**Hand-over after the customer visit: build-it-yourself water crane**

The customer is a consumer brand that sells science kits through toy shops and schools. We would make and pack the kit for them under contract. They want a wooden crane arm that a child builds, then works by hand with water-filled syringes, to learn how hydraulics move a machine. It turns, lifts and grips.

**What they need**
- 20,000 kits a year. It sells at the cheap end of the middle of the market, so cost counts in every choice.
- Children from eight up build it without glue or tools, and can take it apart again. Toy safety to EN 71-1.
- A child's thumb gives 20 N with ease and 30 N at most.
- Payload 100 g. Jaws take things up to 50 mm wide.
- A light toy load comes in the kit. The crane must carry it standing free.
- It turns through at least 130°, reaches 280 mm from its turning axis and raises the load at least 200 mm, starting near the table. The load may tilt 30° at most on the way.
- The boom should stay where it is when the child lets go.
- It must roll about on a school desk. Base within 320 × 200 mm, hoses apart; height within 340 mm at any setting.
- The kit weighs under 600 g with its water, and packs flat in their existing box, 340 × 340 × 55 mm.
- Syringes must be stock ones with Luer slip nozzles to ISO 80369-7, and no needles.
- Indoor use. Expect spilt water.

**Our side**
The usual for a toy and gift maker: printing, moulding, cutting and sewing, woodworking, assembly and packing in house or nearby, with metalwork, electronics and catalogue parts from regular suppliers.

## Design

**What the brief asks of each movement**

The payload weighs 0.98 N and hangs up to 327 mm from the turning axis. With the boom's own weight (about 0.12 N·m) it tips the mast with 0.98 × 0.327 + 0.12 = 0.44 N·m. Each movement must work from a 20 N thumb, after the friction of two pistons (about 3 N each in a 10 ml syringe, 4.5 N in a 20 ml, 2 N in a 5 ml).

**1. Flat sheet, held by bands and rivets**

The frame is 3 mm MDF, with 5 mm for the base's two decks and the gears and discs that turn in and between them. Only the gripper deck is 3 mm birch plywood. Press fits would need no fasteners, but sheet thickness strays by ±0.2 mm. A slot that admits the thickest sheet is 0.4 mm loose on the thinnest. So most slots get 0.2 mm of play, and most tabs pass through their plate and take a rubber band in their notches. Boom, jaws and wheels turn on two-part polypropylene rivets, with 5 mm shanks in 5.3 mm holes. Their barbs have backs at 80° to the axis, so the caps pull off again.

**2. Turning: a rack, not a crank**

- A syringe on a crank could turn the mast 130° with its full 72 mm stroke and a 40 mm crank. But the lever would fall from 40 to 17 mm at the ends, and the barrel would have to swing.
- A rack and pinion keeps the barrel still and the lever constant. With module 2 and 18 teeth the lever is 18 mm, and 47 mm of stroke gives 150°.
- The mast turns in a 53.5 mm ring in the upper deck and on a 15 mm journal in the lower one, 35 mm apart. Each takes 0.44 / 0.035 = 13 N. With waxed MDF at a friction of 0.25, that costs 13 × 0.25 × 34 / 18 = about 6 N at the rack. The 20 ml pair gives 20 − 9 = 11 N.
- The rack is 5 mm acrylic, for smooth, hard tooth flanks against the MDF pinion. A second pinion and a collar fill the stack above the working one.
- A 60 mm keeper under the upper deck stops the mast from lifting. A wedge through each mast tenon, under the keeper, clamps keeper and turntable to the mast.

**3. Lifting: four links instead of one arm**

- The boom swings 52.5°. A plain arm would tilt the load by as much, against 30° allowed. Two pairs of links, 201 and 192 mm between pivots, cut this to 27°.
- Equal links with equal pivot spacing would remove the tilt. I keep 33.5 mm at the wrist, where play in the rivets tips the gripper, but only 17 mm at the mast. A wider spacing there would raise the mast or shorten the ram's lever.
- The wrist's pivots sit 8 mm behind the middle of the gripper's cheeks. In the middle, they would leave the reach at the bottom at 272 mm, 8 mm short. An arrow in each cheek shows the builder its front.
- The ram turns 40° as it extends, so its foot sits in a rocker between the mast plates and its thumb disc in a cradle between the lower links. A separate seat takes the thrust.
- The ram's lever is 70 mm at the bottom and 51 mm at the top. The top is worst: payload 0.98 × 0.27 plus boom 0.13 gives 0.39 N·m, or 7.7 N at the ram. The 10 ml pair gives 20 − 6 = 14 N.
- The movement needs 58 mm of stroke. A 5 ml syringe has 50 mm, a 10 ml has 67 mm.
- Low cams on the lower links meet the upper links at the top, with the piston still 8 mm inside its barrel.

**4. Gripping: jaws that shut by themselves**

- A 5 ml ram pushes a crosshead, and two short links swing the jaws by 98° each. The hand syringe is a 10 ml. Two bands pull its plunger in with 10 N, so the jaws stay shut on a light load when the thumb leaves. With the jaws wide open the bands pull an estimated 14 N, so opening takes 14 + 3 + 2 / 0.685 = 20 N at the plunger, all of an easy pull.
- With thumb and bands the ram gives (30 − 3) × 0.685 − 2 = 16.5 N. On a thin object that is 16.5 × 3.7 / 65 = 0.94 N a pad. At a friction of 0.6 the two pads carry 1.1 N, just over the payload. On a 50 mm object they carry about 3 N.
- Beside the front ends of the crosshead's slots the gripper deck has 18.4 mm of width left. With a full hand (23 N, 8.5 mm above the deck) and the payload it sees (198 + 80) / 27.6 = 10 MPa. Thin MDF must reach about 23 MPa. But if the jaws snag under a full hand, the deck may see an estimated 25 MPa. So this piece is birch plywood, face grain lengthwise, which bears over twice that, at some extra cost.

**5. Standing on the desk**

- Four swivel castors with 22 mm wheels trail by 12 mm. Each leg has a toe 0.8 mm over the table, which props the crane when the wheels trail inward.
- To carry 100 g free, the feet would have to stand (100 × 327 + 290 × 43) / 390 = 116 mm out, with 290 g of crane centred some 43 mm toward the load. With the wheels' swing that makes the base about 218 mm wide, over the limit.
- As built, the line between the two castors on the boom's side passes 56 mm from the turning axis. Ballast on that axis would need 390 × 116 / 56 − 390 = some 420 g, which breaks the mass limit. So the payload needs a hand on the base. With a thumb on each plunger the child has none free, so the lower deck must get a suction foot that grips the desk and lets go for rolling; its place and pull have to be worked out. The model that follows has neither this foot nor the return band that the lift plunger needs; both must be in it before release.
- The toy load is a hollow foam crate of about 8 g, 78 × 43 × 42 mm over its faces.

**6. Water and hoses**

Three closed circuits use two 20 ml, three 10 ml and one 5 ml syringe. Soft PVC hose, 4.8 mm outside, pushes on to the nozzles. The grip circuit has the highest pressure: 37 N / 165 mm² = 2.2 bar with the jaws shut and a full hand. Two hand syringes sit side by side in a holder; the slew syringe is loose. The grip hose passes a 6.5 mm hole in the mast's cross plate. The hoses lie in free loops so that the mast can turn.

**Making it at 20,000 a year**

- **MDF, 111 pieces of 43 shapes, and the plywood gripper deck: laser cut.** Routing would round the slot corners and could hardly cut a band notch 1.4 mm wide. The laser also lets the slots that carry slewing torque follow each batch's measured thickness and its lacquer, with 0.1 mm of play. Straight tab slots in 5 mm sheet get a 3.7 mm round for piercing.
- **Lacquer: on all cut wood, edges too.** Bare MDF swells if spilt water isn't wiped off at once. The coat is at most 0.05 mm thick, and the laser cuts every edge back by as much. Sheet more than 0.1 mm over its nominal thickness goes to other work. So the thickest piece is 0.1 + 2 × 0.05 = 0.2 mm over, which slots and rivet shanks admit. Lacquering costs a step.
- **Rack: laser-cut acrylic.** Its guides leave 0.6 mm over it, because cast sheet varies in thickness.
- **Pads and crate: EVA foam on a steel-rule die.** The pads' slits are 3 mm wide, to leave room between two blades. The recesses under the crate's lugs are only 1.4 mm wide, so the die maker must try them.
- **Rivets: injection moulded.** 360,000 rivets and as many caps a year pay for the moulds. Four shank lengths share one cap.
- **Bought:** syringes, hose, 65 rubber bands and a 5 g stick of wax, which the child rubs on the bearings while building.

**Building and taking apart**

1. Castors go into the lower deck, then rack, guides, posts and barrel saddles.
2. The slew ram drops in and its thumb disc is caught on the rack.
3. The slew shaft, keeper, upper deck and turntable follow.
4. The mast is closed round the lift ram, stood in the turntable and wedged.
5. Lower links, gripper and upper links are riveted on, then the cover goes on.
6. Holder and crate are built.
7. Each hose is filled from its hand syringe away from the wood, then pushed on to its empty ram. MDF swells when wet.

Bands unhook and caps pull off, so any syringe can be changed.

**Check against the brief**

| Target | Verdict |
|---|---|
| Payload 100 g | Missed without a hand on the base, until the suction foot is worked out: standing free, it tips at about 290 × (56 − 43) / (327 − 56) = 14 g in the worst setting. By estimate the drives suffice at 20 N, with the grip on thin things to be tested. Opening the jaws is the exception: it takes all 20 N before any friction in the joints, so the return bands need a flatter pull |
| Toy load, free | Met by estimate: 8 g against 14 g |
| Jaws 50 mm | Met: the pads' rear edges stand 50 mm apart with each jaw about 29° open, of 98°; wide things are held by these edges |
| Turn 130° | Met, 150° |
| Reach 280 mm | Met, 280 mm at the bottom and 327 mm with the boom about level |
| Rise 200 mm | Met, 238 mm; pad centres start 44 mm above the table |
| Tilt 30° | Met, 27° |
| Boom stays put | Missed at full payload. Friction holds (6 × 0.051 − 0.13) / 0.27 = 0.65 N, about 65 g; more needs a thumb on the plunger. This plunger must get a return band too, with at least 7.7 − 6 = 1.7 N when the boom is up, but too weak to raise the empty boom from the bottom, where it is stretched 58 mm further; to be tried, as both limits rest on estimated friction |
| Base 320 × 200 mm | Met, 286 × 170 mm with the rack run out and the castors swung out |
| Height 340 mm | Met, 307 mm at the top of the pads |
| Mass 600 g | About 480 g: 370 g plus 90 g for hoses, water and the loose syringe, and 20 g for lacquer and wax; to be weighed |
| Box | Longest piece 215 mm, largest syringe flange 35 × 25 mm; packing to be tried |
| Luer slip, no needles | Met: bought syringes with the standard's 6% cone, and no needle among the pieces |
| No glue or tools, rebuilding | Met in layout; to be tested: rivet and band life, and pushing the lift barrel between the ribs of its rocker, which takes an estimated 28 N, near a child's limit |
| Rolls on a desk | To be tested empty: the centre of mass clears wheels that trail inward by an estimated 56 − 12 − 43 = 1 mm; under load a toe may drag when the wheels trail inward. The toy load alone brings the centre to (290 × 43 + 8 × 327) / 298 = 51 mm, past these wheels at 44 mm, so the castors on the boom's side must move out by at least 7 mm |
| Spilt water | To be tested, with the cut pieces lacquered, edges too |
| EN 71-1 | To be tested |
| Cost | Not costed: laser time, lacquer, moulds and bought parts must be priced, and the customer asked for a target |

Weak spots: slewing loses an estimated 4° on reversal. A thin 100 g object has little grip in reserve.

design.py (build123d, millimetres) builds the pieces and their assembly, and ends with product, the parts list, where each made piece names the folder of its shop programs. Its other words: bodies: what moves as one, the first standing still; joins: how the copies of a body hold; joints: a tree, each at 0 in the pose drawn; stops: copies that meet at the end of a range; loops: pins that close a linkage; couples: gears, screws, belts and cables; springs: their two ends; cables: drawn only; order: each copy with the way it comes from, and how far; show: about six seconds of the product at work; beside: lies by the product; yearly: how many are made in a year; spec: the ratings, loads, sizes and flows of such a product; drives: what moves each axis; tools: tool points with their payload. Part 1 of 2:

FILE: design.py
"""Hydraulic crane kit: laser-cut MDF, held by rubber bands and plastic rivets, worked by three pairs of water-filled syringes."""

from math import acos, atan2, cos, degrees, dist, hypot, pi, radians, sin, sqrt, tan

from build123d import *


# ---- Sheets, tabs and bands
T = 3  # thin MDF
DECK_T = 5  # decks, gears and rack
STRAY = 0.2  # a sheet of MDF may be so much thicker, with its lacquer, or thinner
FOAM_T = 3
PLAY = 0.2  # a slot is so much larger than its tab
SNUG = 0.1  # the same where the slew's torque passes; these slots are cut to each batch's measured sheet and its lacquer
GAP = 0.2  # between plates that move on each other
RUN = 0.4  # where a cut edge, or the thick sheet, runs on another
BARREL_PLAY = 0.3  # a cut seat is so much larger than its bought barrel
LAYER = T + GAP
SLOT = T + PLAY
PIERCE_D = 3.7  # room for the laser to pierce a slot in the thick sheet
TAB_W = 10
NOTCH = 1  # depth of the band's seat in each edge of a tab
TAB_HEAD = 1.8
LEAD = 0.6  # lead-in at the corners of a tab
BAND_W, BAND_T = 1.4, 1.2
ARROW_L, ARROW_W, ARROW_STEM = 7.5, 6, 2.5

# ---- Rivets, journals and washers
HEAD_D, HEAD_T, HEAD_R = 13.5, 2, 1.4
SHANK_D = 5
PIVOT_D = SHANK_D + 0.3
SEAT_D, PIN_D, PIN_TIP = 3.2, 3.1, 2.7  # the rivet's bore, and the cap's split pin in it
PRONG_L, PRONG_W, PRONG_DRAFT, SPLIT = 4.4, 2.2, 2, (1, 1.5)  # the split widens from root to tip
SPLIT_FOOT = 1.5  # the pin is solid so far from the head, which stiffens its prongs
SEAT_W = PRONG_W + PLAY  # two flats in the bore let the pin in only with its barbs toward the windows
BARB, BARB_L, BARB_LAND = 0.35, 1.6, 0.3  # each barb catches so deep in a window of the shank
BARB_ANGLE = 80  # of the barb's back to the axis, so that the cap comes off again
BARB_BACK = (SEAT_D / 2 + BARB - PIN_D / 2) / tan(radians(BARB_ANGLE))
SEAT_L = PRONG_L + BARB_L
EYE_W, EYE_L = 2.25, BARB_L + PLAY  # that window
KEY = (1.4, 6.6, 2.6)  # two ribs under the head key the rivet in its first plate
DRAFT, ROOT_R, CORE_R, MOUTH = 0.6, 0.3, 0.5, 0.25
SPACER_D = 12
JOURNAL_D = 15
CROSS_L = TAB_W + PLAY  # the cross hole in journals and washers
BEARING_D = JOURNAL_D + RUN
WASHER_D, WASHER_SIDES = 19, 10
JOURNAL_GRIP = 2 * T + RUN  # journal, end play and washer

# ---- Syringes: barrel, bore, length, flange long and short, thumb disc, plunger neck, room under the disc when pushed home, nozzle off centre, piston friction in N
SYRINGE_20 = dict(d=22, bore=20, length=80, flange=(35, 25), thumb=21, neck=16, home=12, offset=6.5, drag=4.5)
SYRINGE_10 = dict(d=16.5, bore=14.5, length=75, flange=(28, 18.5), thumb=18.5, neck=10, home=7.5, offset=0, drag=3)
SYRINGE_5 = dict(d=14, bore=12, length=58, flange=(24, 16), thumb=13.4, neck=7, home=8, offset=0, drag=2)
FLANGE_T, FLOOR_T, PISTON_L, WEB_T, NECK_TAPER = 2, 1.5, 6.5, 1.2, 5
THUMB_T, THUMB_RIB, THUMB_RIBS = 2, 0.3, 7
LUER_TIP, LUER_L, LUER_TAPER, LUER_BORE = 4, 7.5, 0.06, 2  # Luer slip cone, ISO 80369-7
LUER_ROOT = LUER_TIP + LUER_TAPER * LUER_L
BARREL_TIGHT = 0.1  # the lift barrel is pushed in between crush ribs in its rocker
CRUSH_R, CRUSH_RIBS = 2, 4  # those ribs stand toward the rocker's corners
HOSE_D = 4.8  # soft PVC, 3.2 bore
NOZZLE_HOLE = LUER_ROOT + BARREL_PLAY  # the lift nozzle passes its seat; its hose, swollen to 5.6, butts against the seat's back
THUMB_STACK = 2 * T + THUMB_T  # a thumb disc between two plates
THUMB_WINDOW = THUMB_STACK + 2 * STRAY  # room for them, of the thickest sheet

# ---- Base
LOWER_Z = 27  # underside of the lower deck
POST_H = 30
FLOOR_Z = LOWER_Z + DECK_T
UPPER_Z = FLOOR_Z + POST_H
TOP_Z = UPPER_Z + DECK_T
RAM_X, RAM_Z = -15, UPPER_Z - GAP - SYRINGE_20["flange"][1] / 2  # axis of the slew syringe; the upper deck shuts its flange in
DECK_HALF = 20.5
DECK_R = DECK_HALF - RAM_X
DECK_NEAR, DECK_FAR = -134, 39.5
DECK_REAR = 46  # the lower deck is closed between its rear outriggers
POST_W, POST_SPREAD = 14, 23
POST_EAR = (11, 20)
POSTS = [(RAM_X + side * POST_SPREAD, y) for y in (-91, -46) for side in (-1, 1)] + [(33, 0)]
SADDLE_W, PEG_W = 32, 5
SADDLE_HEAD = TAB_HEAD - LEAD  # the posts' tabs find the upper deck first, then the saddles', then the guides'
FLANGE_Y = -107  # face of the slew barrel's flange
SADDLE_YS = (-127, FLANGE_Y - FLANGE_T - SNUG - T / 2, FLANGE_Y + T / 2)
PEG_X = (SADDLE_W - PEG_W) / 2
GUIDE_X, GUIDE_YS = -26.5, (-30, 32)
GUIDE_W, GUIDE_NECK, GUIDE_PEG = 10, 5, 4
NECK_X = GUIDE_X - (GUIDE_W - GUIDE_NECK) / 2  # leaves 5.8 of rack behind the teeth
WINDOW_W, WINDOW_R = 12, 3.5
DECK_ARROW, DECK_ARROW_SCALE = (-28.5, -65), 1.3
DECK_HOLES, DECK_HOLE_D = [(-30.8, 5.5), (-4, -65)], 4
ARM_W, ARM_ROOT, ARM_BLEND, ARM_END_D = 15, 18, 8, 21  # an outrigger at its neck and root, and its round end
NEAR_Y, FAR_X, FAR_Y = -90.5, 52, 35
CASTORS = [(-69, NEAR_Y, 207), (50, NEAR_Y, 315), (-FAR_X, FAR_Y, 60), (FAR_X, FAR_Y, 60)]  # x, y, heading
WHEEL_D, TRAIL = 22, 12  # the empty crane's centre of mass lies 13 or more inside the castors' axes, so it stands on its wheels however they trail
TOE, TOE_GAP = 21, 0.8  # the leg's toe, opposite the wheels, props the loaded crane when they trail inward; the castor's play takes up half of the gap
LEG_TOP = LOWER_Z - T
CASTOR_GRIP = 2 * T + DECK_T + RUN
LEG_OUTLINE = [(8, LEG_TOP, 0), (-13, LEG_TOP, 1), (-13, 20.5, 2), (-8, 20.5, 1), (-8, 17, 1), (-TOE, 17.5, 3), (-TOE, TOE_GAP, 3), (-13, TOE_GAP, 3), (-9, 9, 4),
               (TRAIL, 5, 0), (TRAIL, 17, 0), (8, 19, 4)]

# ---- Slew: the builder waxes ring, keeper, shaft and rack, and the castors' washers; the payload then takes 6 N at the rack
MODULE, TEETH, PRESSURE, BACKLASH = 2, 18, 20, 0.3  # laser-cut teeth need module 2
PITCH_R = MODULE * TEETH / 2
TOOTH_PITCH = pi * MODULE
SLEW_POSE = 15
SLEW_RANGE = 150
RACK_RATE = radians(1) * PITCH_R  # mm of rack a degree
RACK_TRAVEL = SLEW_RANGE * RACK_RATE
RACK_BACK, RACK_NEAR, RACK_FAR = -35, -102, 44.5
RACK_TEETH, RACK_FIRST = 15, -10
PADDLE_L, PADDLE_EDGE = 17, -3  # the rack's wide end
CATCH_W, CATCH_FOOT = 24, 16
RACK_ROOM = DECK_T + RUN + GAP  # cast acrylic strays by 8% in thickness
CATCH_H = POST_H - RACK_ROOM
CATCH_BAND = 2.5  # above the rack, under the plunger's neck
CATCH_Y = FLANGE_Y + SYRINGE_20["home"] + THUMB_T / 2
CATCH_STEP = (THUMB_T + T) / 2
SHAFT_W, SHAFT_SHOULDER = 20, 26  # the cross inside the slew stack stands on the lower deck, round the journal
COLLAR_D, KEEPER_D, RING_D = 50, 60, 53.5  # the ring is the upper deck's bearing hole
TURNTABLE_D = RING_D - 2 * RUN
STACK_H = 3 * (DECK_T + STRAY)  # room for two pinions and the collar, of the thickest sheet
KEEPER_Z = UPPER_Z - RUN - DECK_T
FOOT_H = 2 * DECK_T  # keeper and turntable
MAST_Z = KEEPER_Z + FOOT_H

# ---- Mast, seen from the side: x to the rear of the slew axis, y above the table
MAST_IN = 15.5
MAST_MID = MAST_IN + T / 2
TENON_W = 22
WEDGE_X, WEDGE_H, WEDGE_SLOPE = 5.5, 3.5, 0.2  # under the keeper, a wedge through each tenon draws the mast down; the payload pulls on each with 10 N
WEDGE_TIP, WEDGE_BACK, WEDGE_HEAD = 8, 7, 4  # from the mast plate's outer face to the wedge's tip and back
WEDGE_DRAW = 2 * STRAY + PLAY  # its window runs on so far into the keeper
WEDGE_BAND = WEDGE_H + 1  # from the keeper down to the band that keeps it drawn in
LOWER_PIVOT, UPPER_PIVOT, ROCKER_PIVOT = (19, 177.5), (22.5, 194), (9.5, 107.5)
MAST_OUTLINE = [(-18, MAST_Z, 0), (16, MAST_Z, 0), (16, 77.5, 5), (22.5, 85, 6), (36.5, 204, 12), (10.5, 204, 12), (-18, 83, 40)]
MAST_ARROW = (12.5, 131)
CROSS_AT, CROSS_LEAN, CROSS_H, HOSE_HOLE = (14.5, 162), 8, 17, 6.5
ROCKER_W, SEAT_PLATE_W = 22, 18
BARREL_SINK = CROSS_L / 2 - T  # the lift barrel ends so far behind the rocker's axis

# ---- Boom: each link runs along x from its wrist pivot to its mast pivot
LINK_IN = MAST_IN + LAYER
LINK_MID = LINK_IN + T / 2
LOWER_L, UPPER_L = 201, 192
LOWER_SLOPE = 9.7
LIFT_RANGE = (-36.5, 16)  # at the top the piston is still 8 inside its barrel, or 4 with the rivets' play taken up; the gripper pitches by 27 degrees
HUB_D = 14
STOP_BACK = 2  # a low cam on the lower link meets the upper link's edge so far from that edge's end
CRADLE_AT, BOSS_D = (98.5, 30), 25
LOWER_OUTLINE = [(1.2, 6.8, 0), (-1, -6.8, 0), (46, -13, 42), (96, 24.5, 35), (138, 24.5, 75), (198, -6.2, 0), (204, 6.2, 0), (139, 38.5, 90), (90, 38.5, 45), (41, -0.5, 32)]
LOWER_ARROW = (77, 19.3, 25)
SEAT_SLOPE, COVER_START, COVER_END = 40, 8, 39.5  # the cover's seat, from the wrist pivot
COVER_TAB, COVER_LUG, LUG_W = 26.5, 13.5, 5
COVER_W, TONGUE_W, TONGUE_L = 48.5, 16, 7
STOP_EDGE = [(121, 37, 90), (188.2, -5.8, 0)]  # the upper link's underside, toward the mast
UPPER_OUTLINE = [(0, 0, 0), (1.2, -6.8, 0), (15, -5, 30), (62, 37, 75), *STOP_EDGE, (195.8, 5.8, 0), (128, 49, 95), (66, 49, 135), (25, 31.5, 3)]
UPPER_ARROW = (86, 43, 5)
BRACE_AT, BRACE_W = (105, 43), 14
CLIP_SPAN, CLIP_TAB, CLIP_SIZE = 20, 17, (25, 15)
FORK_W = 22

# ---- Wrist and gripper: x forward from the middle of the cheeks, but to the rear in the cheek's own plan; heights from the middle of the gripper deck
CHEEK_IN = LINK_IN - 2 * LAYER
CHEEK_MID = CHEEK_IN + T / 2
WRIST_LOW, WRIST_HIGH = -10.5, 23
WRIST_BACK = 8  # the pivots sit so far behind the middle of the cheeks, for a reach of 280 at the bottom
CHEEK_ARROW = 11
CHEEK_HALF, CHEEK_BAR, CHEEK_PITCH = 26, 4.7, 17.5
GRIP_FLANGE = 9  # face of the grip barrel's flange
GRIP_AXIS = (T + SYRINGE_5["d"]) / 2
TAIL_BAND, TAIL_W = -31, 14
NOSE_HALF = 14.5
BELLY_HALF, BELLY_X = 18, (30, 42, 64)  # the deck widens by what its slots take: 10 MPa with the payload gripped, 25 if snagged jaws hold a full hand
OVERRUN = 2  # the slots run on past shut, for the 1 of play in the five fits to each jaw and the squeeze of the pads
JAW_X, JAW_Y = 87, 7
ELBOW = (16.5, 14)
JAW_HUB = 13.2
JAW_OPEN = 98  # the elbows' rivets then meet the deck, and the ram is all but empty
GRIP_LINK_L, GRIP_LINK_BOW, GRIP_LINK_W = 37.5, 5.5, 8  # the bow clears the jaw's rivet
THUMB_BACK = 15.5  # from the crosshead's rivets back to the thumb disc
STIRRUP_W, STIRRUP_FOOT, STIRRUP_LOW, STIRRUP_HIGH = 20, 16, 2, 17
STIRRUP_BANDS = (3.2, 14)
PAD_X, PAD_L, PAD_H = 65, 35, 38
PAD_TAB_HEAD = 1.2  # the jaw's tab ends under the face of the foam
PAD_WINDOW = (TENON_W + 1, 2 * T)  # room in the foam for that tab and its band
PAD_FACE = 0.2  # back of the pad plate, from the jaw's pivot
SLIT_Y, SLIT_L = 14, 8.5
SLIT_W = 3  # a rule die needs 3 between its blades
PAD_BAND_T, PAD_BAND_W = 1, 2.6
FINGER_OUTLINE = [(16.5, 20.4, 0), (16.5, 8, 0), (46, 7, 8), (50, PAD_FACE, 0), (79, PAD_FACE, 0), (79, 3, 1.5), (52, 17, 60)]

# ---- Hand holder: x from its face toward the nozzles
HOLDER_AT, HOLDER_HEADING = (-173, 5), 20
HOLDER_W, HOLDER_H, RIB_PITCH, RIB_L = 88, 30, 30, 50
HOLDER_FRONT = 2 * T + FLANGE_T
HOLDER_L = HOLDER_FRONT + RIB_L + T
EAR_W, EAR_TIP, EAR_BAND, RETURN_T = 12, 24, 16.5, 0.8
LIFT_HAND_OUT, GRIP_HAND_OUT = 16, 30
LOOSE_AT, LOOSE_HEADING, LOOSE_OUT = (-105, -32), 234.3, 63

# ---- Crate
CRATE_AT, CRATE_HEADING = (-292, -23), 33
CRATE_L, CRATE_W, CRATE_H = 78, 43, 42
FINGER_W, LUG_NECK, LUG_HEAD = 9, 4, (7, 3)
LUG_X, LUG_Y, LUG_Z = 19, 8, 7.5
CRATE_BAND_T = 1.5


# ---- Hoses: the points that each passes between its two nozzles, as (body, x, y, z)
SLEW_HOSE = [("base", *p) for p in [
    (-12, -210, 49), (-6, -215, 28), (-12, -205, 8), (-34, -196, 3.5), (-66, -194, 3.5), (-83, -173, 6), (-93, -144, 17), (-104, -117, 25), (-101, -92, 35),
    (-80, -76, 44), (-56, -69, 41), (-41, -63, 24), (-31, -46, 7), (-30, -18, 3.5), (-47, 1, 3.5), (-74, 0, 9)]]
LIFT_HOSE = [("mast", 52, 14, 81), ("mast", 88, 24, 88)] + [("base", *p) for p in [
    (126, 38, 96), (150, 58, 82), (136, 68, 50), (112, 76, 16), (94, 118, 4), (65, 181, 7), (18, 162, 15), (-36, 96, 22), (-55, 64, 19), (-71, 35, 12)]]
GRIP_HOSE = [("lower links", -92, -22, 132), ("lower links", -52, 2, 144), ("mast", 72, 42, 136)] + [("base", *p) for p in [
    (104, 52, 108), (106, 56, 74), (100, 56, 38), (88, 34, 16), (62, 10, 10), (24, 12, 12), (-16, 11, 18), (-44, 9, 21), (-60, 14, 23), (-68, 27, 22), (-74, 41, 17), (-85, 49, 12)]]


# ---- Sketch features
class Outline(BaseSketchObject):
    """A face through corners (x, y, radius)."""

    def __init__(self, corners, mode=Mode.ADD):
        with BuildSketch() as face:
            with BuildLine():
                FilletPolyline([c[:2] for c in corners], radius=[c[2] for c in corners], close=True)
            make_face()
        flat = face.face()
        super().__init__(flat if flat.normal_at().Z > 0 else -flat, mode=mode)


class Tab(BaseSketchObject):
    """A tab along +y that passes through a plate; beyond it lie the band's notches and a head with lead-in."""

    def __init__(self, through, width=TAB_W, rotation=0, notches=(NOTCH, NOTCH), head=TAB_HEAD):
        half, tip, sides = width / 2, through + BAND_W + head, []
        for side, notch in zip((1, -1), notches):
            seat = [(half, through), (half - notch, through), (half - notch, through + BAND_W), (half, through + BAND_W)] if notch else []
            sides += [(side * x, y) for x, y in [(half, 0), *seat, (half, tip - LEAD), (half - LEAD, tip)]][::side]
        super().__init__(Face(Wire.make_polygon(sides)), rotation=rotation)


class Peg(BaseSketchObject):
    """A plain tab along +y, with lead-in."""

    def __init__(self, length, width, rotation=0):
        half = width / 2
        corners = [(-half, 0), (half, 0), (half, length - LEAD), (half - LEAD, length), (LEAD - half, length), (-half, length - LEAD)]
        super().__init__(Face(Wire.make_polygon(corners)), rotation=rotation)


class Arrow(BaseSketchObject):
    """The cut-out that shows the builder where the front is."""

    def __init__(self, rotation=0, size=1):
        half = [(0, ARROW_W / 2), (0, ARROW_STEM / 2), (ARROW_L / 2, ARROW_STEM / 2)]
        corners = [(-ARROW_L / 2, 0), *[(x, -y) for x, y in half], *half[::-1]]
        super().__init__(Face(Wire.make_polygon([(size * x, size * y) for x, y in corners])), rotation=rotation, mode=Mode.SUBTRACT)


def slots(places, length=TAB_W, rotation=0, thick=False, play=PLAY):
    with Locations(*places):
        Rectangle(length + play, T + play, rotation=rotation, mode=Mode.SUBTRACT)
        if thick:
            Circle(PIERCE_D / 2, mode=Mode.SUBTRACT)


def holes(places, d):
    with Locations(*places):
        Circle(d / 2, mode=Mode.SUBTRACT)


def keyed_holes(places):
    """For the plate under a rivet's head, in which the rivet stands still."""
    holes(places, PIVOT_D)
    with Locations(*places):
        Rectangle(KEY[0] + 2 * PLAY, KEY[1] + 2 * PLAY, mode=Mode.SUBTRACT)


def cross_hole(length=CROSS_L, width=SLOT):
    for turn in (0, 90):
        Rectangle(length, width, rotation=turn, mode=Mode.SUBTRACT)


def shaft_hole():
    cross_hole(SHAFT_W + PLAY, T + SNUG)


def end_tabs(span, through, width=TAB_W, rotation=0):
    """A tab at each end of span, along y unless turned."""
    with PolarLocations(span / 2, 2, start_angle=90 + rotation):
        Tab(through, width, rotation=-90)


def open_slot(y, width, length, rotation=90):
    """A slot with a round bottom about (0, y), which runs out through the edge."""
    with Locations(Pos(0, y) * Rot(0, 0, rotation) * Pos(length / 2, 0)):
        SlotCenterToCenter(length, width, mode=Mode.SUBTRACT)


def polar(length, angle, start=(0, 0)):
    return (start[0] + length * cos(radians(angle)), start[1] + length * sin(radians(angle)))


def heading(a, b):
    return degrees(atan2(b[1] - a[1], b[0] - a[0]))


def post_ears(posts):
    with Locations(*posts):
        RectangleRounded(*POST_EAR, 2)


def deck_slots():
    slots(POSTS, rotation=90, thick=True)
    slots([(RAM_X + side * PEG_X, y) for y in SADDLE_YS for side in (-1, 1)], PEG_W, thick=True)


# ---- Base
def make_lower_deck():
    left, right, neck, root = RAM_X - DECK_HALF, RAM_X + DECK_HALF, ARM_W / 2, ARM_ROOT / 2
    front, rear = CASTORS[0][0], CASTORS[1][0]
    with BuildPart() as part:
        with BuildSketch():
            Outline([(left, DECK_NEAR, 1), (right, DECK_NEAR, 1), (right, NEAR_Y - root, ARM_BLEND), (rear, NEAR_Y - neck, 0), (DECK_REAR, NEAR_Y, 0), (DECK_REAR, FAR_Y + neck, 0),
                     (-FAR_X, FAR_Y + neck, 0), (-FAR_X, FAR_Y - neck, 0), (left, FAR_Y - ARM_W, ARM_BLEND),
                     (left, NEAR_Y + root, ARM_BLEND), (front, NEAR_Y + neck, 0), (front, NEAR_Y - neck, 0), (left, NEAR_Y - root, ARM_BLEND)])
            with Locations(*[c[:2] for c in CASTORS]):
                Circle(ARM_END_D / 2)
            post_ears(POSTS[2:3])
            deck_slots()
            slots([(NECK_X, y) for y in GUIDE_YS], T, thick=True)
            holes([(0, 0), *[c[:2] for c in CASTORS]], BEARING_D)
        extrude(amount=DECK_T / 2, both=True)
    return part.part


def make_upper_deck():
    left, right = RAM_X - DECK_HALF, RAM_X + DECK_HALF
    with BuildPart() as part:
        with BuildSketch():
            Outline([(left, DECK_NEAR, 1), (right, DECK_NEAR, 1), (right, -DECK_R, 0), (DECK_R, -DECK_R, 29), (DECK_R, DECK_FAR, 34), (left, DECK_FAR, 10)])
            post_ears(POSTS)
            deck_slots()
            slots([(GUIDE_X, y) for y in GUIDE_YS], GUIDE_PEG, thick=True)
            holes([(0, 0)], RING_D)
            with Locations((RAM_X, CATCH_Y + CATCH_STEP + RACK_TRAVEL / 2)):  # its ends stop the rack
                RectangleRounded(WINDOW_W, RACK_TRAVEL + T, WINDOW_R, mode=Mode.SUBTRACT)
            with Locations(DECK_ARROW):
                Arrow(-90, DECK_ARROW_SCALE)
            holes(DECK_HOLES, DECK_HOLE_D)
        extrude(amount=DECK_T / 2, both=True)
    return part.part


def make_post():
    with BuildPart() as part:
        with BuildSketch():
            Rectangle(POST_W, POST_H)
            end_tabs(POST_H, DECK_T)
        extrude(amount=T / 2, both=True)
    return part.part


def make_saddle():
    with BuildPart() as part:
        with BuildSketch():
            Rectangle(SADDLE_W, POST_H)
            for turn in (0, 180):
                for side, notches in ((1, (NOTCH, 0)), (-1, (0, NOTCH))):
                    with Locations(Rot(0, 0, turn) * Pos(side * PEG_X, POST_H / 2)):
                        Tab(DECK_T, PEG_W, notches=notches, head=SADDLE_HEAD)
            open_slot(RAM_Z - FLOOR_Z - POST_H / 2, SYRINGE_20["d"] + BARREL_PLAY, POST_H)
        extrude(amount=T / 2, both=True)
    return part.part


def make_guide():
    """Its neck stands in the rack's long slot; its shoulder keeps the toothed rail down."""
    with BuildPart() as part:
        with BuildSketch():
            with Locations((NECK_X - GUIDE_X, 0)):
                Rectangle(GUIDE_NECK, POST_H, align=(Align.CENTER, Align.MIN))
                Peg(DECK_T, T, rotation=180)
            with Locations((0, POST_H)):
                Rectangle(GUIDE_W, POST_H - RACK_ROOM, align=(Align.CENTER, Align.MAX))
                Peg(T, GUIDE_PEG)
        extrude(amount=T / 2, both=True)
    return part.part


def make_castor_leg():
    with BuildPart() as part:
        with BuildSketch():
            Outline(LEG_OUTLINE)
            with Locations((TRAIL, WHEEL_D / 2)):
                Circle(HUB_D / 2)
            holes([(TRAIL, WHEEL_D / 2)], PIVOT_D)
            with Locations((0, LEG_TOP)):
                Tab(CASTOR_GRIP)
            with Locations((0, LEG_TOP + CASTOR_GRIP / 2)):  # half lap for the key
                Rectangle(SLOT, CASTOR_GRIP, align=(Align.CENTER, Align.MIN), mode=Mode.SUBTRACT)
        extrude(amount=T / 2, both=True)
    return part.part


def make_castor_key():
    with BuildPart() as part:
        with BuildSketch():
            Tab(CASTOR_GRIP)
            Rectangle(SLOT, CASTOR_GRIP, mode=Mode.SUBTRACT)
        extrude(amount=T / 2, both=True)
    return part.part


def make_wheel():
    with BuildPart() as part:
        with BuildSketch():
            Circle(WHEEL_D / 2)
            keyed_holes([(0, 0)])
        extrude(amount=T / 2, both=True)
    return part.part


def make_spacer():
    with BuildPart() as part:
        with BuildSketch():
            Circle(SPACER_D / 2)
            holes([(0, 0)], PIVOT_D)
        extrude(amount=T / 2, both=True)
    return part.part


def make_washer():
    with BuildPart() as part:
        with BuildSketch():
            RegularPolygon(WASHER_D / 2, WASHER_SIDES)
            cross_hole()
        extrude(amount=T / 2, both=True)
    return part.part


def make_journal(thickness=T):
    with BuildPart() as part:
        with BuildSketch():
            Circle(JOURNAL_D / 2)
            cross_hole()
        extrude(amount=thickness / 2, both=True)
    return part.part


def make_deck_journal():
    return make_journal(DECK_T)


# ---- Slew
def make_rack():
    root, tip = -PITCH_R - 1.25 * MODULE, -PITCH_R + MODULE
    half = TOOTH_PITCH / 4 - BACKLASH / 4
    flank = tan(radians(PRESSURE)) * MODULE
    first = (RACK_FIRST + 0.5) * TOOTH_PITCH - SLEW_POSE * RACK_RATE
    paddle = RACK_NEAR + PADDLE_L
    run = (GUIDE_YS[0] - RACK_TRAVEL - T, GUIDE_YS[1] + T)
    with BuildPart() as part:
        with BuildSketch():
            Outline([(RACK_BACK, RACK_NEAR, 1), (PADDLE_EDGE, RACK_NEAR, 1), (PADDLE_EDGE, paddle, 2), (root, paddle, 2), (root, RACK_FAR, 1), (RACK_BACK, RACK_FAR, 1)])
            with Locations(*[(0, first + k * TOOTH_PITCH) for k in range(RACK_TEETH)]):
                Polygon((root, -half - 1.25 * flank), (tip, flank - half), (tip, half - flank), (root, half + 1.25 * flank), align=None)
            with Locations((NECK_X, sum(run) / 2)):
                RectangleRounded(GUIDE_NECK + RUN, run[1] - run[0], 1, mode=Mode.SUBTRACT)
            slots([(RAM_X, CATCH_Y - CATCH_STEP), (RAM_X, CATCH_Y + CATCH_STEP)], CATCH_FOOT, thick=True, play=SNUG)
        extrude(amount=DECK_T / 2, both=True)
    return part.part


def catch_plan():
    """Stands in the rack; the upper deck keeps it from rising."""
    Rectangle(CATCH_W, CATCH_H, align=(Align.CENTER, Align.MIN))
    Peg(DECK_T - RUN, CATCH_FOOT, rotation=180)
    with Locations((-CATCH_W / 2, CATCH_BAND), (CATCH_W / 2, CATCH_BAND)):
        Rectangle(2 * NOTCH, BAND_W, align=(Align.CENTER, Align.MIN), mode=Mode.SUBTRACT)


def make_catch_fork():
    with BuildPart() as part:
        with BuildSketch():
            catch_plan()
            open_slot(RAM_Z - FLOOR_Z - DECK_T, SYRINGE_20["neck"] + PLAY, CATCH_H)
        extrude(amount=T / 2, both=True)
    return part.part


def make_catch_plate():
    with BuildPart() as part:
        with BuildSketch():
            catch_plan()
            with Locations((0, CATCH_H)):  # runs in the upper deck's window
                Peg(T, WINDOW_W - 2 * WINDOW_R)
        extrude(amount=T / 2, both=True)
    return part.part


def make_pinion():
    base, root, tip = PITCH_R * cos(radians(PRESSURE)), PITCH_R - 1.25 * MODULE, PITCH_R + MODULE

    def involute(r):
        return sqrt((r / base) ** 2 - 1) - acos(base / r)

    def flank(r, side):
        return polar(r, side * degrees((TOOTH_PITCH / 4 - BACKLASH / 4) / PITCH_R + involute(PITCH_R) - involute(max(r, base))))

    with BuildPart() as part:
        with BuildSketch(mode=Mode.PRIVATE) as tooth:
            with BuildLine():
                for side in (-1, 1):
                    Line(flank(root - 1, side), flank(base, side))
                    ThreePointArc(flank(base, side), flank((base + tip) / 2, side), flank(tip, side))
                Line(flank(tip, -1), flank(tip, 1))
                Line(flank(root - 1, -1), flank(root - 1, 1))
            make_face()
        with BuildSketch():
            Circle(root)
            with PolarLocations(0, TEETH):
                add(tooth.sketch)
            shaft_hole()
        extrude(amount=DECK_T / 2, both=True)
    return part.part


def make_collar():
    with BuildPart() as part:
        with BuildSketch():
            Circle(COLLAR_D / 2)
            shaft_hole()
        extrude(amount=DECK_T / 2, both=True)
    return part.part


def make_shaft_strip(lap):
    """Half of the slew shaft; y = 0 lies on the lower deck. lap is 1 for a half lap that opens upward, -1 downward."""
    top = KEEPER_Z - FLOOR_Z
    with BuildPart() as part:
        with BuildSketch():
            Rectangle(SHAFT_W, STACK_H, align=(Align.CENTER, Align.MIN))
            with Locations((0, top)):
                Rectangle(SHAFT_SHOULDER, top - STACK_H, align=(Align.CENTER, Align.MAX))
                Peg(DECK_T - RUN, SHAFT_W)
            Tab(DECK_T + RUN + T, rotation=180)
            with Locations((0, STACK_H / 2 + lap * POST_H / 2)):
                Rectangle(T + SNUG, POST_H, mode=Mode.SUBTRACT)
        extrude(amount=T / 2, both=True)
    return part.part


def make_shaft_blade():
    return make_shaft_strip(1)


def make_shaft_key():
    return make_shaft_strip(-1)


def make_keeper():
    """Runs under the upper deck, and keeps the mast from lifting."""
    with BuildPart() as part:
        with BuildSketch():
            Circle(KEEPER_D / 2)
            shaft_hole()
            slots([(0, -MAST_MID), (0, MAST_MID)], TENON_W, thick=True, play=SNUG)
        extrude(amount=DECK_T / 2, both=True)
    return part.part


def make_turntable():
    with BuildPart() as part:
        with BuildSketch():
            Circle(TURNTABLE_D / 2)
            slots([(0, -MAST_MID), (0, MAST_MID)], TENON_W, thick=True)
        extrude(amount=DECK_T / 2, both=True)
    return part.part


# ---- Mast and boom
def make_mast_plate():
    with BuildPart() as part:
        with BuildSketch():
            Outline(MAST_OUTLINE)
            with Locations((0, MAST_Z)):
                Tab(FOOT_H + WEDGE_BAND, TENON_W, rotation=180)
            with Locations((WEDGE_X, KEEPER_Z - WEDGE_H)):
                Rectangle(SLOT, WEDGE_H + WEDGE_DRAW, align=(Align.CENTER, Align.MIN), mode=Mode.SUBTRACT)
            keyed_holes([LOWER_PIVOT, UPPER_PIVOT])
            holes([ROCKER_PIVOT], BEARING_D)
            slots([CROSS_AT], rotation=90 - CROSS_LEAN)
            with Locations(MAST_ARROW):
                Arrow()
        extrude(amount=T / 2, both=True)
    return part.part


def make_wedge():
    """Its top edge bears on the keeper; x runs outward from the mast plate's outer face."""
    neck, foot = WEDGE_BACK - WEDGE_HEAD, WEDGE_BAND + BAND_W + TAB_HEAD
    with BuildPart() as part:
        with BuildSketch():
            Outline([(-WEDGE_TIP, 0, LEAD), (-WEDGE_TIP, WEDGE_SLOPE * WEDGE_TIP - WEDGE_H, LEAD), (neck, -WEDGE_SLOPE * neck - WEDGE_H, 0), (neck, -foot, LEAD), (WEDGE_BACK, -foot, LEAD), (WEDGE_BACK, 0, LEAD)])
            with Locations((WEDGE_BACK, -WEDGE_BAND)):
                Rectangle(NOTCH, BAND_W, align=(Align.MAX, Align.MAX), mode=Mode.SUBTRACT)
        extrude(amount=T / 2, both=True)
    return part.part


def make_cross_plate():
    with BuildPart() as part:
        with BuildSketch():
            Rectangle(CROSS_H, 2 * MAST_IN)
            end_tabs(2 * MAST_IN, T)
            holes([(0, 0)], HOSE_HOLE)
        extrude(amount=T / 2, both=True)
    return part.part


def make_rocker():
    """Grips the foot of the lift barrel, and takes its side loads."""
    with BuildPart() as part:
        with BuildSketch():
            Rectangle(ROCKER_W, 2 * MAST_IN - RUN)
            end_tabs(2 * MAST_IN - RUN, JOURNAL_GRIP)
            holes([(0, 0)], SYRINGE_10["d"] + BARREL_PLAY)
            with PolarLocations((SYRINGE_10["d"] - BARREL_TIGHT) / 2 + CRUSH_R, CRUSH_RIBS, start_angle=45):
                Circle(CRUSH_R)
        extrude(amount=T / 2, both=True)
    return part.part


def make_barrel_seat():
    """Takes the lift ram's thrust behind the rocker; its pegs lie in the free arms of the journals' crosses."""
    with BuildPart() as part:
        with BuildSketch():
            RectangleRounded(SEAT_PLATE_W, 2 * MAST_IN - RUN, 3)
            with PolarLocations(MAST_IN - RUN / 2, 2, start_angle=90):
                Peg(T, T, rotation=-90)
            holes([(0, 0)], NOZZLE_HOLE)
        extrude(amount=T / 2, both=True)
    return part.part


def make_cradle():
    with BuildPart() as part:
        with BuildSketch():
            Rectangle(CLIP_SPAN, 2 * LINK_IN - RUN)
            end_tabs(2 * LINK_IN - RUN, JOURNAL_GRIP)
            end_tabs(CLIP_SPAN, T, CLIP_TAB, rotation=90)
        extrude(amount=T / 2, both=True)
    return part.part


def make_fork():
    """Lies under a thumb disc; a clip closes its slot."""
    with BuildPart() as part:
        with BuildSketch():
            Rectangle(CLIP_SPAN, FORK_W)
            end_tabs(CLIP_SPAN, T, CLIP_TAB, rotation=90)
            open_slot(0, SYRINGE_10["neck"] + PLAY, CLIP_SPAN, rotation=0)
        extrude(amount=T / 2, both=True)
    return part.part


def make_clip():
    with BuildPart() as part:
        with BuildSketch():
            RectangleRounded(*CLIP_SIZE, 3)
            Rectangle(CLIP_TAB + PLAY, THUMB_WINDOW, mode=Mode.SUBTRACT)
        extrude(amount=T / 2, both=True)
    return part.part


def wrist_pivots(lift=0):
    """Where the lower and the upper links hold the wrist."""
    low, span = polar(-LOWER_L, LOWER_SLOPE - lift, LOWER_PIVOT), WRIST_HIGH - WRIST_LOW
    diagonal = dist(low, UPPER_PIVOT)
    return low, polar(span, heading(low, UPPER_PIVOT) + degrees(acos((diagonal**2 + span**2 - UPPER_L**2) / (2 * diagonal * span))), low)


def stop_centre():
    """The centre of the cam on the lower link, which touches the upper link at the top of the lift."""
    low, high = wrist_pivots(LIFT_RANGE[1])
    lower, upper = (Pos(*start) * Rot(0, 0, heading(start, end)) for start, end in ((low, LOWER_PIVOT), (high, UPPER_PIVOT)))
    edge = Pos(*STOP_EDGE[1][:2]) * Rot(0, 0, heading(*STOP_EDGE))
    return (lower.inverse() * upper * edge * Pos(-STOP_BACK, -HUB_D / 2)).position


def make_lower_link():
    with BuildPart() as part:
        with BuildSketch():
            Outline(LOWER_OUTLINE)
            with Locations((0, 0), (LOWER_L, 0), stop_centre()):
                Circle(HUB_D / 2)
            with Locations(CRADLE_AT):
                Circle(BOSS_D / 2)
            holes([(0, 0), (LOWER_L, 0)], PIVOT_D)
            holes([CRADLE_AT], BEARING_D)
            with Locations(LOWER_ARROW[:2]):
                Arrow(LOWER_ARROW[2])
        extrude(amount=T / 2, both=True)
    return part.part


def make_upper_link():
    with BuildPart() as part:
        with BuildSketch():
            Outline([*UPPER_OUTLINE, (*polar(COVER_END + PLAY, SEAT_SLOPE), 0)])
            with Locations((0, 0), (UPPER_L, 0)):
                Circle(HUB_D / 2)
            with Locations(polar(COVER_TAB, SEAT_SLOPE)):
                Tab(T, rotation=SEAT_SLOPE)
            with Locations(polar(COVER_LUG, SEAT_SLOPE)):
                Peg(T, LUG_W, rotation=SEAT_SLOPE)
            holes([(0, 0), (UPPER_L, 0)], PIVOT_D)
            slots([BRACE_AT])
            with Locations(UPPER_ARROW[:2]):
                Arrow(UPPER_ARROW[2])
        extrude(amount=T / 2, both=True)
    return part.part


def make_brace():
    with BuildPart() as part:
        with BuildSketch():
            Rectangle(BRACE_W, 2 * LINK_IN)
            end_tabs(2 * LINK_IN, T)
        extrude(amount=T / 2, both=True)
    return part.part


def make_cover():
    """Ties the noses of the upper links; its tongue guards the grip barrel."""
    half, tongue = COVER_W / 2, TONGUE_W / 2
    side = [(-TONGUE_L, tongue, 2), (COVER_START, tongue, 1), (COVER_START, half, 1), (COVER_END, half, 1)]
    with BuildPart() as part:
        with BuildSketch():
            Outline([*side, *[(x, -y, r) for x, y, r in side[::-1]], (3 - TONGUE_L, 0, 5)])
            slots([(COVER_TAB, -LINK_MID), (COVER_TAB, LINK_MID)])
            slots([(COVER_LUG, -LINK_MID), (COVER_LUG, LINK_MID)], LUG_W)
        extrude(amount=T / 2, both=True)
    return part.part


# ---- Wrist and gripper
def make_cheek():
    horn = HUB_D / 2 - 0.2
    pivots, corners = [(WRIST_BACK, WRIST_LOW), (WRIST_BACK, WRIST_HIGH)], []
    for side in (1, -1):
        half = [(WRIST_BACK + side * horn, WRIST_LOW, 0), (WRIST_BACK + side * (horn + 1), -CHEEK_BAR, 4), (side * CHEEK_HALF, -CHEEK_BAR, 4),
                (side * CHEEK_HALF, CHEEK_BAR, 4), (WRIST_BACK + side * 9, CHEEK_BAR, 5), (WRIST_BACK + side * horn, WRIST_HIGH, 0)]
        corners += half[::side]
    with BuildPart() as part:
        with BuildSketch():
            Outline(corners)
            with Locations(*pivots):
                Circle(HUB_D / 2)
            keyed_holes(pivots)
            with Locations((WRIST_BACK, CHEEK_ARROW)):
                Arrow()
            slots([(k * CHEEK_PITCH, 0) for k in (-1, 0, 1)])
        extrude(amount=T / 2, both=True)
    return part.part


def crosshead_x(opening):
    """Where the crosshead's rivets stand when each jaw has opened so many degrees."""
    x, y = polar(hypot(*ELBOW), heading((0, 0), ELBOW) + opening)
    return JAW_X + x - sqrt(GRIP_LINK_L**2 - y**2)


def make_gripper_deck():
    rear, run = -CHEEK_HALF, (crosshead_x(JAW_OPEN) - OVERRUN / 2, crosshead_x(0) + OVERRUN)
    side = [(TAIL_BAND - 3, TAIL_W / 2, 1), (rear, TAIL_W / 2, 1), (rear, CHEEK_IN, 1), (CHEEK_HALF + 1, CHEEK_IN, 2),
            (BELLY_X[0], BELLY_HALF, 5), (BELLY_X[1], BELLY_HALF, 30), (BELLY_X[2], NOSE_HALF, 30), (JAW_X + 7.5, NOSE_HALF, 7.5)]
    with BuildPart() as part:
        with BuildSketch():
            Outline([*side, *[(x, -y, r) for x, y, r in side[::-1]]])
            with GridLocations(CHEEK_PITCH, 0, 3, 1):
                end_tabs(2 * CHEEK_IN, T)
            with Locations((TAIL_BAND, -TAIL_W / 2), (TAIL_BAND, TAIL_W / 2)):
                Rectangle(BAND_W, 2 * NOTCH, align=(Align.MIN, Align.CENTER), mode=Mode.SUBTRACT)
            with Locations((GRIP_FLANGE - FLANGE_T / 2, 0)):
                Rectangle(FLANGE_T + PLAY, SYRINGE_5["flange"][1] + BARREL_PLAY, mode=Mode.SUBTRACT)
            with Locations((sum(run) / 2, -JAW_Y), (sum(run) / 2, JAW_Y)):
                SlotCenterToCenter(run[1] - run[0], PIVOT_D, mode=Mode.SUBTRACT)
            keyed_holes([(JAW_X, -JAW_Y), (JAW_X, JAW_Y)])
        extrude(amount=T / 2, both=True)
    return part.part


def make_crosshead():
    rear = -THUMB_BACK - SYRINGE_5["home"] + 0.5
    side = [(rear, 12, 2), (-8, 12, 4), (-4, JAW_Y + 6.5, 4), (6.5, JAW_Y + 6.5, 6)]
    with BuildPart() as part:
        with BuildSketch():
            Outline([*side, *[(x, -y, r) for x, y, r in side[::-1]]])
            keyed_holes([(0, -JAW_Y), (0, JAW_Y)])
            with Locations((-THUMB_BACK, 0)):
                Rectangle(THUMB_WINDOW, STIRRUP_FOOT + PLAY, mode=Mode.SUBTRACT)
                Rectangle(THUMB_BACK, SYRINGE_5["neck"] + 2 * PLAY, align=(Align.MAX, Align.CENTER), mode=Mode.SUBTRACT)
        extrude(amount=T / 2, both=True)
    return part.part


def stirrup_plan():
    """Hangs in the crosshead between its shoulders and the lower band."""
    shoulder = 3 * LAYER + T / 2
    with Locations((0, shoulder)):
        Rectangle(STIRRUP_W, STIRRUP_HIGH - shoulder, align=(Align.CENTER, Align.MIN))
        Peg(shoulder - STIRRUP_LOW, STIRRUP_FOOT, rotation=180)
    for width, height in zip((STIRRUP_FOOT, STIRRUP_W), STIRRUP_BANDS):
        with Locations((-width / 2, height), (width / 2, height)):
            Rectangle(2 * NOTCH, BAND_W, align=(Align.CENTER, Align.MIN), mode=Mode.SUBTRACT)


def make_stirrup_plate():
    with BuildPart() as part:
        with BuildSketch():
            stirrup_plan()
        extrude(amount=T / 2, both=True)
    return part.part


def make_stirrup_fork():
    with BuildPart() as part:
        with BuildSketch():
            stirrup_plan()
            open_slot(GRIP_AXIS, SYRINGE_5["neck"] + PLAY, STIRRUP_HIGH)
        extrude(amount=T / 2, both=True)
    return part.part


def make_grip_link():
    ends = [(0, 0), (GRIP_LINK_L, 0)]
    with BuildPart() as part:
        with BuildSketch():
            with BuildLine(mode=Mode.PRIVATE) as spine:
                ThreePointArc(ends[0], (GRIP_LINK_L / 2, GRIP_LINK_BOW), ends[1])
            SlotArc(spine.edge(), GRIP_LINK_W)
            with Locations(*ends):
                Circle(SPACER_D / 2)
            holes(ends, PIVOT_D)
        extrude(amount=T / 2, both=True)
    return part.part


def make_jaw():
    with BuildPart() as part:
        with BuildSketch():
            SlotCenterPoint((ELBOW[0] / 2, ELBOW[1] / 2), ELBOW, JAW_HUB)
            Outline(FINGER_OUTLINE)
            with Locations((PAD_X, PAD_FACE)):
                Tab(T, TENON_W, rotation=180, head=PAD_TAB_HEAD)
            holes([(0, 0)], PIVOT_D)
            keyed_holes([ELBOW])
        extrude(amount=T / 2, both=True)
    return part.part


def pad_plan():
    RectangleRounded(PAD_L, PAD_H, 0.8)
    with GridLocations(PAD_L, 2 * SLIT_Y, 2, 2):
        Rectangle(2 * SLIT_L, SLIT_W, mode=Mode.SUBTRACT)


def make_pad_plate():
    with BuildPart() as part:
        with BuildSketch():
            pad_plan()
            slots([(0, 0)], TENON_W)
        extrude(amount=T / 2, both=True)
    return part.part


def make_pad():
    with BuildPart() as part:
        with BuildSketch():
            pad_plan()
            RectangleRounded(*PAD_WINDOW, 1, mode=Mode.SUBTRACT)
        extrude(amount=FOAM_T / 2, both=True)
    return part.part


# ---- Hand holder
def holder_plan():
    SlotOverall(HOLDER_W, HOLDER_H)
    holes([(-RIB_PITCH / 2, 0), (RIB_PITCH / 2, 0)], SYRINGE_10["d"] + BARREL_PLAY)
    slots([(k * RIB_PITCH, 0) for k in (-1, 0, 1)], rotation=90)


def ears(x):
    """Two ears for the return bands, above and below (x, 0)."""
    for turn in (0, 180):
        with Locations(Pos(x, 0) * Rot(0, 0, turn)):
            Outline([(EAR_W / 2, FORK_W / 2, 0), (EAR_W / 2, EAR_TIP, 5.9), (-EAR_W / 2, EAR_TIP, 5.9), (-EAR_W / 2, FORK_W / 2, 0)])
            with Locations((-EAR_W / 2, EAR_BAND), (EAR_W / 2, EAR_BAND)):
                Rectangle(NOTCH, BAND_W, align=(Align.CENTER, Align.MIN), mode=Mode.SUBTRACT)


def make_holder_face():
    with BuildPart() as part:
        with BuildSketch():
            holder_plan()
            ears(RIB_PITCH / 2)
        extrude(amount=T / 2, both=True)
    return part.part


def make_holder_back():
    with BuildPart() as part:
        with BuildSketch():
            holder_plan()
        extrude(amount=T / 2, both=True)
    return part.part


def make_holder_rib():
    with BuildPart() as part:
        with BuildSketch():
            Rectangle(RIB_L, HOLDER_H, align=(Align.MIN, Align.CENTER))
            Tab(HOLDER_FRONT, rotation=90)
            with Locations((RIB_L, 0)):
                Tab(T, rotation=-90)
        extrude(amount=T / 2, both=True)
    return part.part


def make_cap():
    with BuildPart() as part:
        with BuildSketch():
            Rectangle(CLIP_SPAN, FORK_W)
            end_tabs(CLIP_SPAN, T, CLIP_TAB, rotation=90)
            ears(0)
        extrude(amount=T / 2, both=True)
    return part.part

# ---- Crate: each panel has four fingers that end in lugs, and four notches for its neighbours' fingers
def make_crate_panel(length, width, lug, notch):
    with BuildPart() as part:
        with BuildSketch():
            Rectangle(length, width - 2 * FOAM_T)
            with GridLocations(2 * lug, 0, 2, 1):
                Rectangle(FINGER_W, width)
                Rectangle(LUG_NECK, width + 2 * BAND_W)
            with GridLocations(2 * lug, width + 2 * BAND_W + LUG_HEAD[1], 2, 2):
                RectangleRounded(*LUG_HEAD, 1)
            with GridLocations(length, 2 * notch, 2, 2):
                Rectangle(2 * FOAM_T, FINGER_W + PLAY, mode=Mode.SUBTRACT)
        extrude(amount=FOAM_T / 2, both=True)
    return part.part


def make_crate_lid():
    return make_crate_panel(CRATE_L, CRATE_W, LUG_X, LUG_Y)


def make_crate_side():
    return make_crate_panel(CRATE_H, CRATE_L, LUG_Z, LUG_X)


def make_crate_end():
    return make_crate_panel(CRATE_W, CRATE_H, LUG_Y, LUG_Z)


# ---- Rivets: the head's bearing face lies at z = 0, the shank points up
def rivet_head():
    with Locations((0, 0, -HEAD_T / 2)):
        head = Cone(HEAD_D / 2 - 0.1, HEAD_D / 2, HEAD_T)
    fillet(head.edges().filter_by(GeomType.CIRCLE).sort_by(Axis.Z)[0], HEAD_R)


def make_rivet(plates):
    """The shank is a little longer than the plates, so that the cap never clamps them."""
    length, slope, r, bore = plates * LAYER, tan(radians(DRAFT)), SHANK_D / 2, SEAT_D / 2
    seat = length - SEAT_L
    core = [(bore, seat, 0), (bore - slope * seat, 0, CORE_R), (0, 0, 0)] if seat > 1 else [(bore, 0, CORE_R), (0, 0, 0)]
    with BuildPart(mode=Mode.PRIVATE) as socket:
        with BuildSketch(Plane.XZ):
            Outline([(0, length, 0), (bore, length, 0), *core])
        revolve(axis=Axis.Z)
        with BuildSketch(Plane.YZ), Locations((0, length)):
            Trapezoid(SEAT_W, length, 90 - DRAFT, rotation=180, align=(Align.CENTER, Align.MIN))
        extrude(amount=SHANK_D, both=True, mode=Mode.INTERSECT)
        with Locations((0, 0, length)):  # lead-in
            Cone(MOUTH, bore + MOUTH, bore, align=(Align.CENTER, Align.CENTER, Align.MAX))
    with BuildPart() as part:
        rivet_head()
        with BuildSketch(Plane.XZ):
            Outline([(0, 0, 0), (r, 0, 0), (r - slope * length, length, ROOT_R), (0, length, 0)])
        revolve(axis=Axis.Z)
        with BuildSketch():
            RectangleRounded(*KEY[:2], ROOT_R)
        extrude(amount=KEY[2], taper=DRAFT)
        fillet(part.edges().filter_by_position(Axis.Z, 0, 0).sort_by(SortBy.LENGTH)[:-1], MOUTH)
        add(socket.part, mode=Mode.SUBTRACT)
        with BuildSketch(Plane.YZ), Locations((0, seat + EYE_L / 2)):
            RectangleRounded(EYE_W, EYE_L, ROOT_R)
        extrude(amount=SHANK_D, both=True, mode=Mode.SUBTRACT)
    return part.part


def make_short_rivet():
    return make_rivet(2)


def make_wrist_rivet():
    return make_rivet(3)


def make_slide_rivet():
    return make_rivet(4)


def make_axle_rivet():
    return make_rivet(5)


def make_rivet_cap():
    """Goes home, with 13 N, only where its two barbs click into the rivet's windows; some 20 N pull it off again."""
    r, barb, root, tip = PIN_D / 2, SEAT_D / 2 + BARB, SPLIT[0] / 2, SPLIT[1] / 2
    with BuildPart() as part:
        with BuildSketch(Plane.XZ):
            Polygon((0, 0), (r, 0), (r, PRONG_L), (barb, PRONG_L + BARB_BACK), (barb, PRONG_L + BARB_BACK + BARB_LAND), (PIN_TIP / 2, SEAT_L), (0, SEAT_L), align=None)
        revolve(axis=Axis.Z)
        with BuildSketch(Plane.YZ):
            Trapezoid(PRONG_W, SEAT_L, 90 - PRONG_DRAFT, align=(Align.CENTER, Align.MIN))
        extrude(amount=SHANK_D, both=True, mode=Mode.INTERSECT)
        with BuildSketch(Plane.XZ):
            Outline([(-root, SPLIT_FOOT, ROOT_R), (root, SPLIT_FOOT, ROOT_R), (tip, SEAT_L, 0), (-tip, SEAT_L, 0)])
        extrude(amount=PRONG_W, both=True, mode=Mode.SUBTRACT)
        rivet_head()
        fillet([edge for edge in part.edges().filter_by_position(Axis.Z, 0, 0) if edge.length < PIN_D], MOUTH)
    return part.part


# ---- Syringes, bought: the barrel's closed end and the piston's face lie at z = 0
def make_barrel(size):
    long, short = (v / 2 for v in size["flange"])
    ear = [(long, -short / 2, 2), (long, short / 2, 2), (short / 3, short, 4), (-short / 3, short, 4)]
    on_end = (Align.CENTER, Align.CENTER, Align.MIN)
    with BuildPart() as part:
        Cylinder(size["d"] / 2, size["length"], align=on_end)
        fillet(part.edges().filter_by(GeomType.CIRCLE).sort_by(Axis.Z)[0], 1)
        with BuildSketch(Plane.XY.offset(size["length"])):
            Outline([*ear, *[(-x, -y, r) for x, y, r in ear]])
        extrude(amount=-FLANGE_T)
        with Locations((0, size["offset"], -LUER_L)):
            Cone(LUER_TIP / 2, LUER_ROOT / 2, LUER_L, align=on_end)
            Cylinder(LUER_BORE / 2, LUER_L + FLOOR_T, align=on_end, mode=Mode.SUBTRACT)
        with Locations((0, 0, FLOOR_T)):
            Cylinder(size["bore"] / 2, size["length"], align=on_end, mode=Mode.SUBTRACT)
    return part.part


def thumb_height(size):
    """From the piston's face to the underside of the thumb disc."""
    return size["length"] - FLOOR_T + size["home"]


def make_plunger(size):
    top, web, neck = thumb_height(size), size["bore"] / 2 - 0.2, size["neck"] / 2
    side = [(web, PISTON_L), (web, top - size["home"] - NECK_TAPER), (neck, top - size["home"]), (neck, top)]
    pitch = size["thumb"] / (THUMB_RIBS + 1)
    with BuildPart() as part:
        for plane in (Plane.XZ, Plane.YZ):
            with BuildSketch(plane):
                Polygon(*side, *[(-x, z) for x, z in side[::-1]], align=None)
            extrude(amount=WEB_T / 2, both=True)
        for z, r, high in ((PISTON_L, web, WEB_T), (top, size["thumb"] / 2, THUMB_T - THUMB_RIB)):
            with Locations((0, 0, z + high / 2)):
                Cylinder(r, high)
        with BuildSketch(Plane.XY.offset(top + THUMB_T)):
            with GridLocations(0, pitch, 1, THUMB_RIBS):
                Rectangle(size["thumb"], 0.7)
            Circle(size["thumb"] / 2 - 1.2, mode=Mode.INTERSECT)
        extrude(amount=-THUMB_RIB)
    return part.part


def make_piston(size):
    r = size["bore"] / 2
    with BuildPart() as part:
        with BuildSketch(Plane.XZ):
            Polygon((0, 0), (r, 0), (r, 1.5), (r - 0.7, 2.5), (r - 0.7, PISTON_L - 2.5), (r, PISTON_L - 1.5), (r, PISTON_L), (0, PISTON_L), align=None)
        revolve(axis=Axis.Z)
    return part.part


# ---- Rubber bands, bought, drawn as they lie stretched
def make_band(length, width, thick=BAND_T, high=BAND_W):
    with BuildPart() as part:
        with BuildSketch():
            RectangleRounded(length + 2 * thick, width + 2 * thick, thick)
            Rectangle(length, width, mode=Mode.SUBTRACT)
        extrude(amount=high)
    return part.part


def make_cross_band():
    neck = TAB_W / 2 - NOTCH
    with BuildPart() as part:
        with BuildSketch(mode=Mode.PRIVATE) as inside:
            Rectangle(2 * neck, 2 * neck)
            chamfer(inside.vertices(), neck - T / 2)
        with BuildSketch():
            offset(inside.sketch, BAND_T)
            add(inside.sketch, mode=Mode.SUBTRACT)
        extrude(amount=BAND_W)
    return part.part


def make_wedge_band():
    """Round a mast tenon and the head of its wedge; y runs outward from the mast plate's outer face."""
    neck, back = TENON_W / 2 - NOTCH, WEDGE_BACK - NOTCH
    with BuildPart() as part:
        with BuildSketch(mode=Mode.PRIVATE) as inside:
            Polygon((-neck, -T), (neck, -T), (neck, 0), (WEDGE_X + T / 2, back), (WEDGE_X - T / 2, back), (-neck, 0), align=None)
        with BuildSketch():
            offset(inside.sketch, BAND_T)
            add(inside.sketch, mode=Mode.SUBTRACT)
        extrude(amount=BAND_W)
    return part.part


def make_barrel_band():
    r, neck = SYRINGE_5["d"] / 2, TAIL_W / 2 - NOTCH
    with BuildPart() as part:
        with BuildSketch(mode=Mode.PRIVATE) as inside:
            with BuildLine():
                Polyline((-r, GRIP_AXIS), (-r, GRIP_AXIS - 1), (-neck, -T / 2), (neck, -T / 2), (r, GRIP_AXIS - 1), (r, GRIP_AXIS))
                ThreePointArc((r, GRIP_AXIS), (0, GRIP_AXIS + r), (-r, GRIP_AXIS))
            make_face()
        with BuildSketch():
            offset(inside.sketch, RETURN_T)
            add(inside.sketch, mode=Mode.SUBTRACT)
        extrude(amount=BAND_W)
    return part.part


WRIST_PIVOT, NOSE_PIVOT = wrist_pivots()
WRIST_UP = heading(WRIST_PIVOT, NOSE_PIVOT)


def cradle_pivot(lift=0):
    arm = (CRADLE_AT[0] - LOWER_L, CRADLE_AT[1])
    return polar(hypot(*arm), heading((0, 0), arm) + LOWER_SLOPE - lift, LOWER_PIVOT)


def lift_out(lift=0):
    """How far the lift piston stands above its barrel's floor."""
    return dist(ROCKER_PIVOT, cradle_pivot(lift)) + BARREL_SINK - T / 2 - THUMB_T - FLOOR_T - thumb_height(SYRINGE_10)


CROSSHEAD_X = crosshead_x(0)
GRIP_TRAVEL = CROSSHEAD_X - crosshead_x(JAW_OPEN)
GRIP_OUT = CROSSHEAD_X - THUMB_BACK - THUMB_T / 2 - GRIP_FLANGE - SYRINGE_5["home"]
GRIP_RATIO = (SYRINGE_5["bore"] / SYRINGE_10["bore"]) ** 2
HOLDER_TILT = degrees(atan2(EAR_TIP - HOLDER_H / 2, HOLDER_L - HOLDER_FRONT))  # it lies on its lower ears and its back plate
HOLDER_Z = EAR_TIP * cos(radians(HOLDER_TILT)) + HOLDER_FRONT * sin(radians(HOLDER_TILT))
LOOSE_TILT = degrees(atan2((SYRINGE_20["flange"][1] - SYRINGE_20["d"]) / 2, SYRINGE_20["length"] - FLANGE_T - 1))
RETURN_L = SYRINGE_10["home"] + GRIP_HAND_OUT + THUMB_T + HOLDER_FRONT  # from the cap's face to behind the holder's ears

FLIP, QUARTER = Rot(180, 0, 0), Rot(0, 0, 90)
ACROSS, ALONG = Plane.XZ.location, Plane.YZ.location  # upright plates, square to y and to x
EDGE_ON = Rot(-90, 0, 0)  # a plate across the boom: its x lies in the side view, its y runs from side to side
SIDES = (Location(), FLIP)

SLEW = Rot(0, 0, SLEW_POSE)
SIDE = SLEW * ACROSS  # the side view of mast and boom; z points to the near side
LOWER = SIDE * Pos(*WRIST_PIVOT) * Rot(0, 0, LOWER_SLOPE)
UPPER = SIDE * Pos(*NOSE_PIVOT) * Rot(0, 0, heading(NOSE_PIVOT, UPPER_PIVOT))
COVER = UPPER * Rot(0, 0, SEAT_SLOPE) * EDGE_ON
BRACE = UPPER * Pos(*BRACE_AT) * EDGE_ON
WEDGE_BANDS = [SLEW * Pos(0, 0, KEEPER_Z - WEDGE_BAND - BAND_W / 2) * side * Pos(0, MAST_IN + T, -BAND_W / 2) for side in (FLIP, Location())]
WEDGES = [SLEW * Pos(WEDGE_X, 0, KEEPER_Z) * Rot(0, 0, turn) * ACROSS * Pos(MAST_IN + T, 0) for turn in (-90, 90)]
CROSS = SIDE * Pos(*CROSS_AT) * Rot(0, 0, 90 - CROSS_LEAN) * EDGE_ON
RAM_TURN = Rot(0, 0, heading(ROCKER_PIVOT, cradle_pivot()) - 90) * EDGE_ON
ROCKER = SIDE * Pos(*ROCKER_PIVOT) * RAM_TURN
CRADLE = SIDE * Pos(*cradle_pivot()) * RAM_TURN
WRIST = SIDE * Pos(*WRIST_PIVOT) * Rot(0, 0, WRIST_UP - 90) * Pos(-WRIST_BACK, -WRIST_LOW)
GRIPPER = WRIST * EDGE_ON * Rot(0, 0, 180)
CROSSHEAD = GRIPPER * Pos(CROSSHEAD_X, 0)
STIRRUP = CROSSHEAD * Pos(-THUMB_BACK, 0)
JAWS = [GRIPPER * Pos(0, 0, LAYER) * side * Pos(JAW_X, JAW_Y) for side in SIDES]
PADS = [jaw * Pos(PAD_X, PAD_FACE - T) for jaw in JAWS]
GRIP_LINKS = [CROSSHEAD * Pos(0, 0, 2 * LAYER) * side * Pos(0, JAW_Y) * Rot(0, 0, heading((CROSSHEAD_X - JAW_X, 0), ELBOW)) for side in SIDES]
LEGS = [Pos(x, y) * Rot(0, 0, turn) for x, y, turn in CASTORS]
AXLES = [leg * ACROSS * Pos(TRAIL, WHEEL_D / 2) for leg in LEGS]
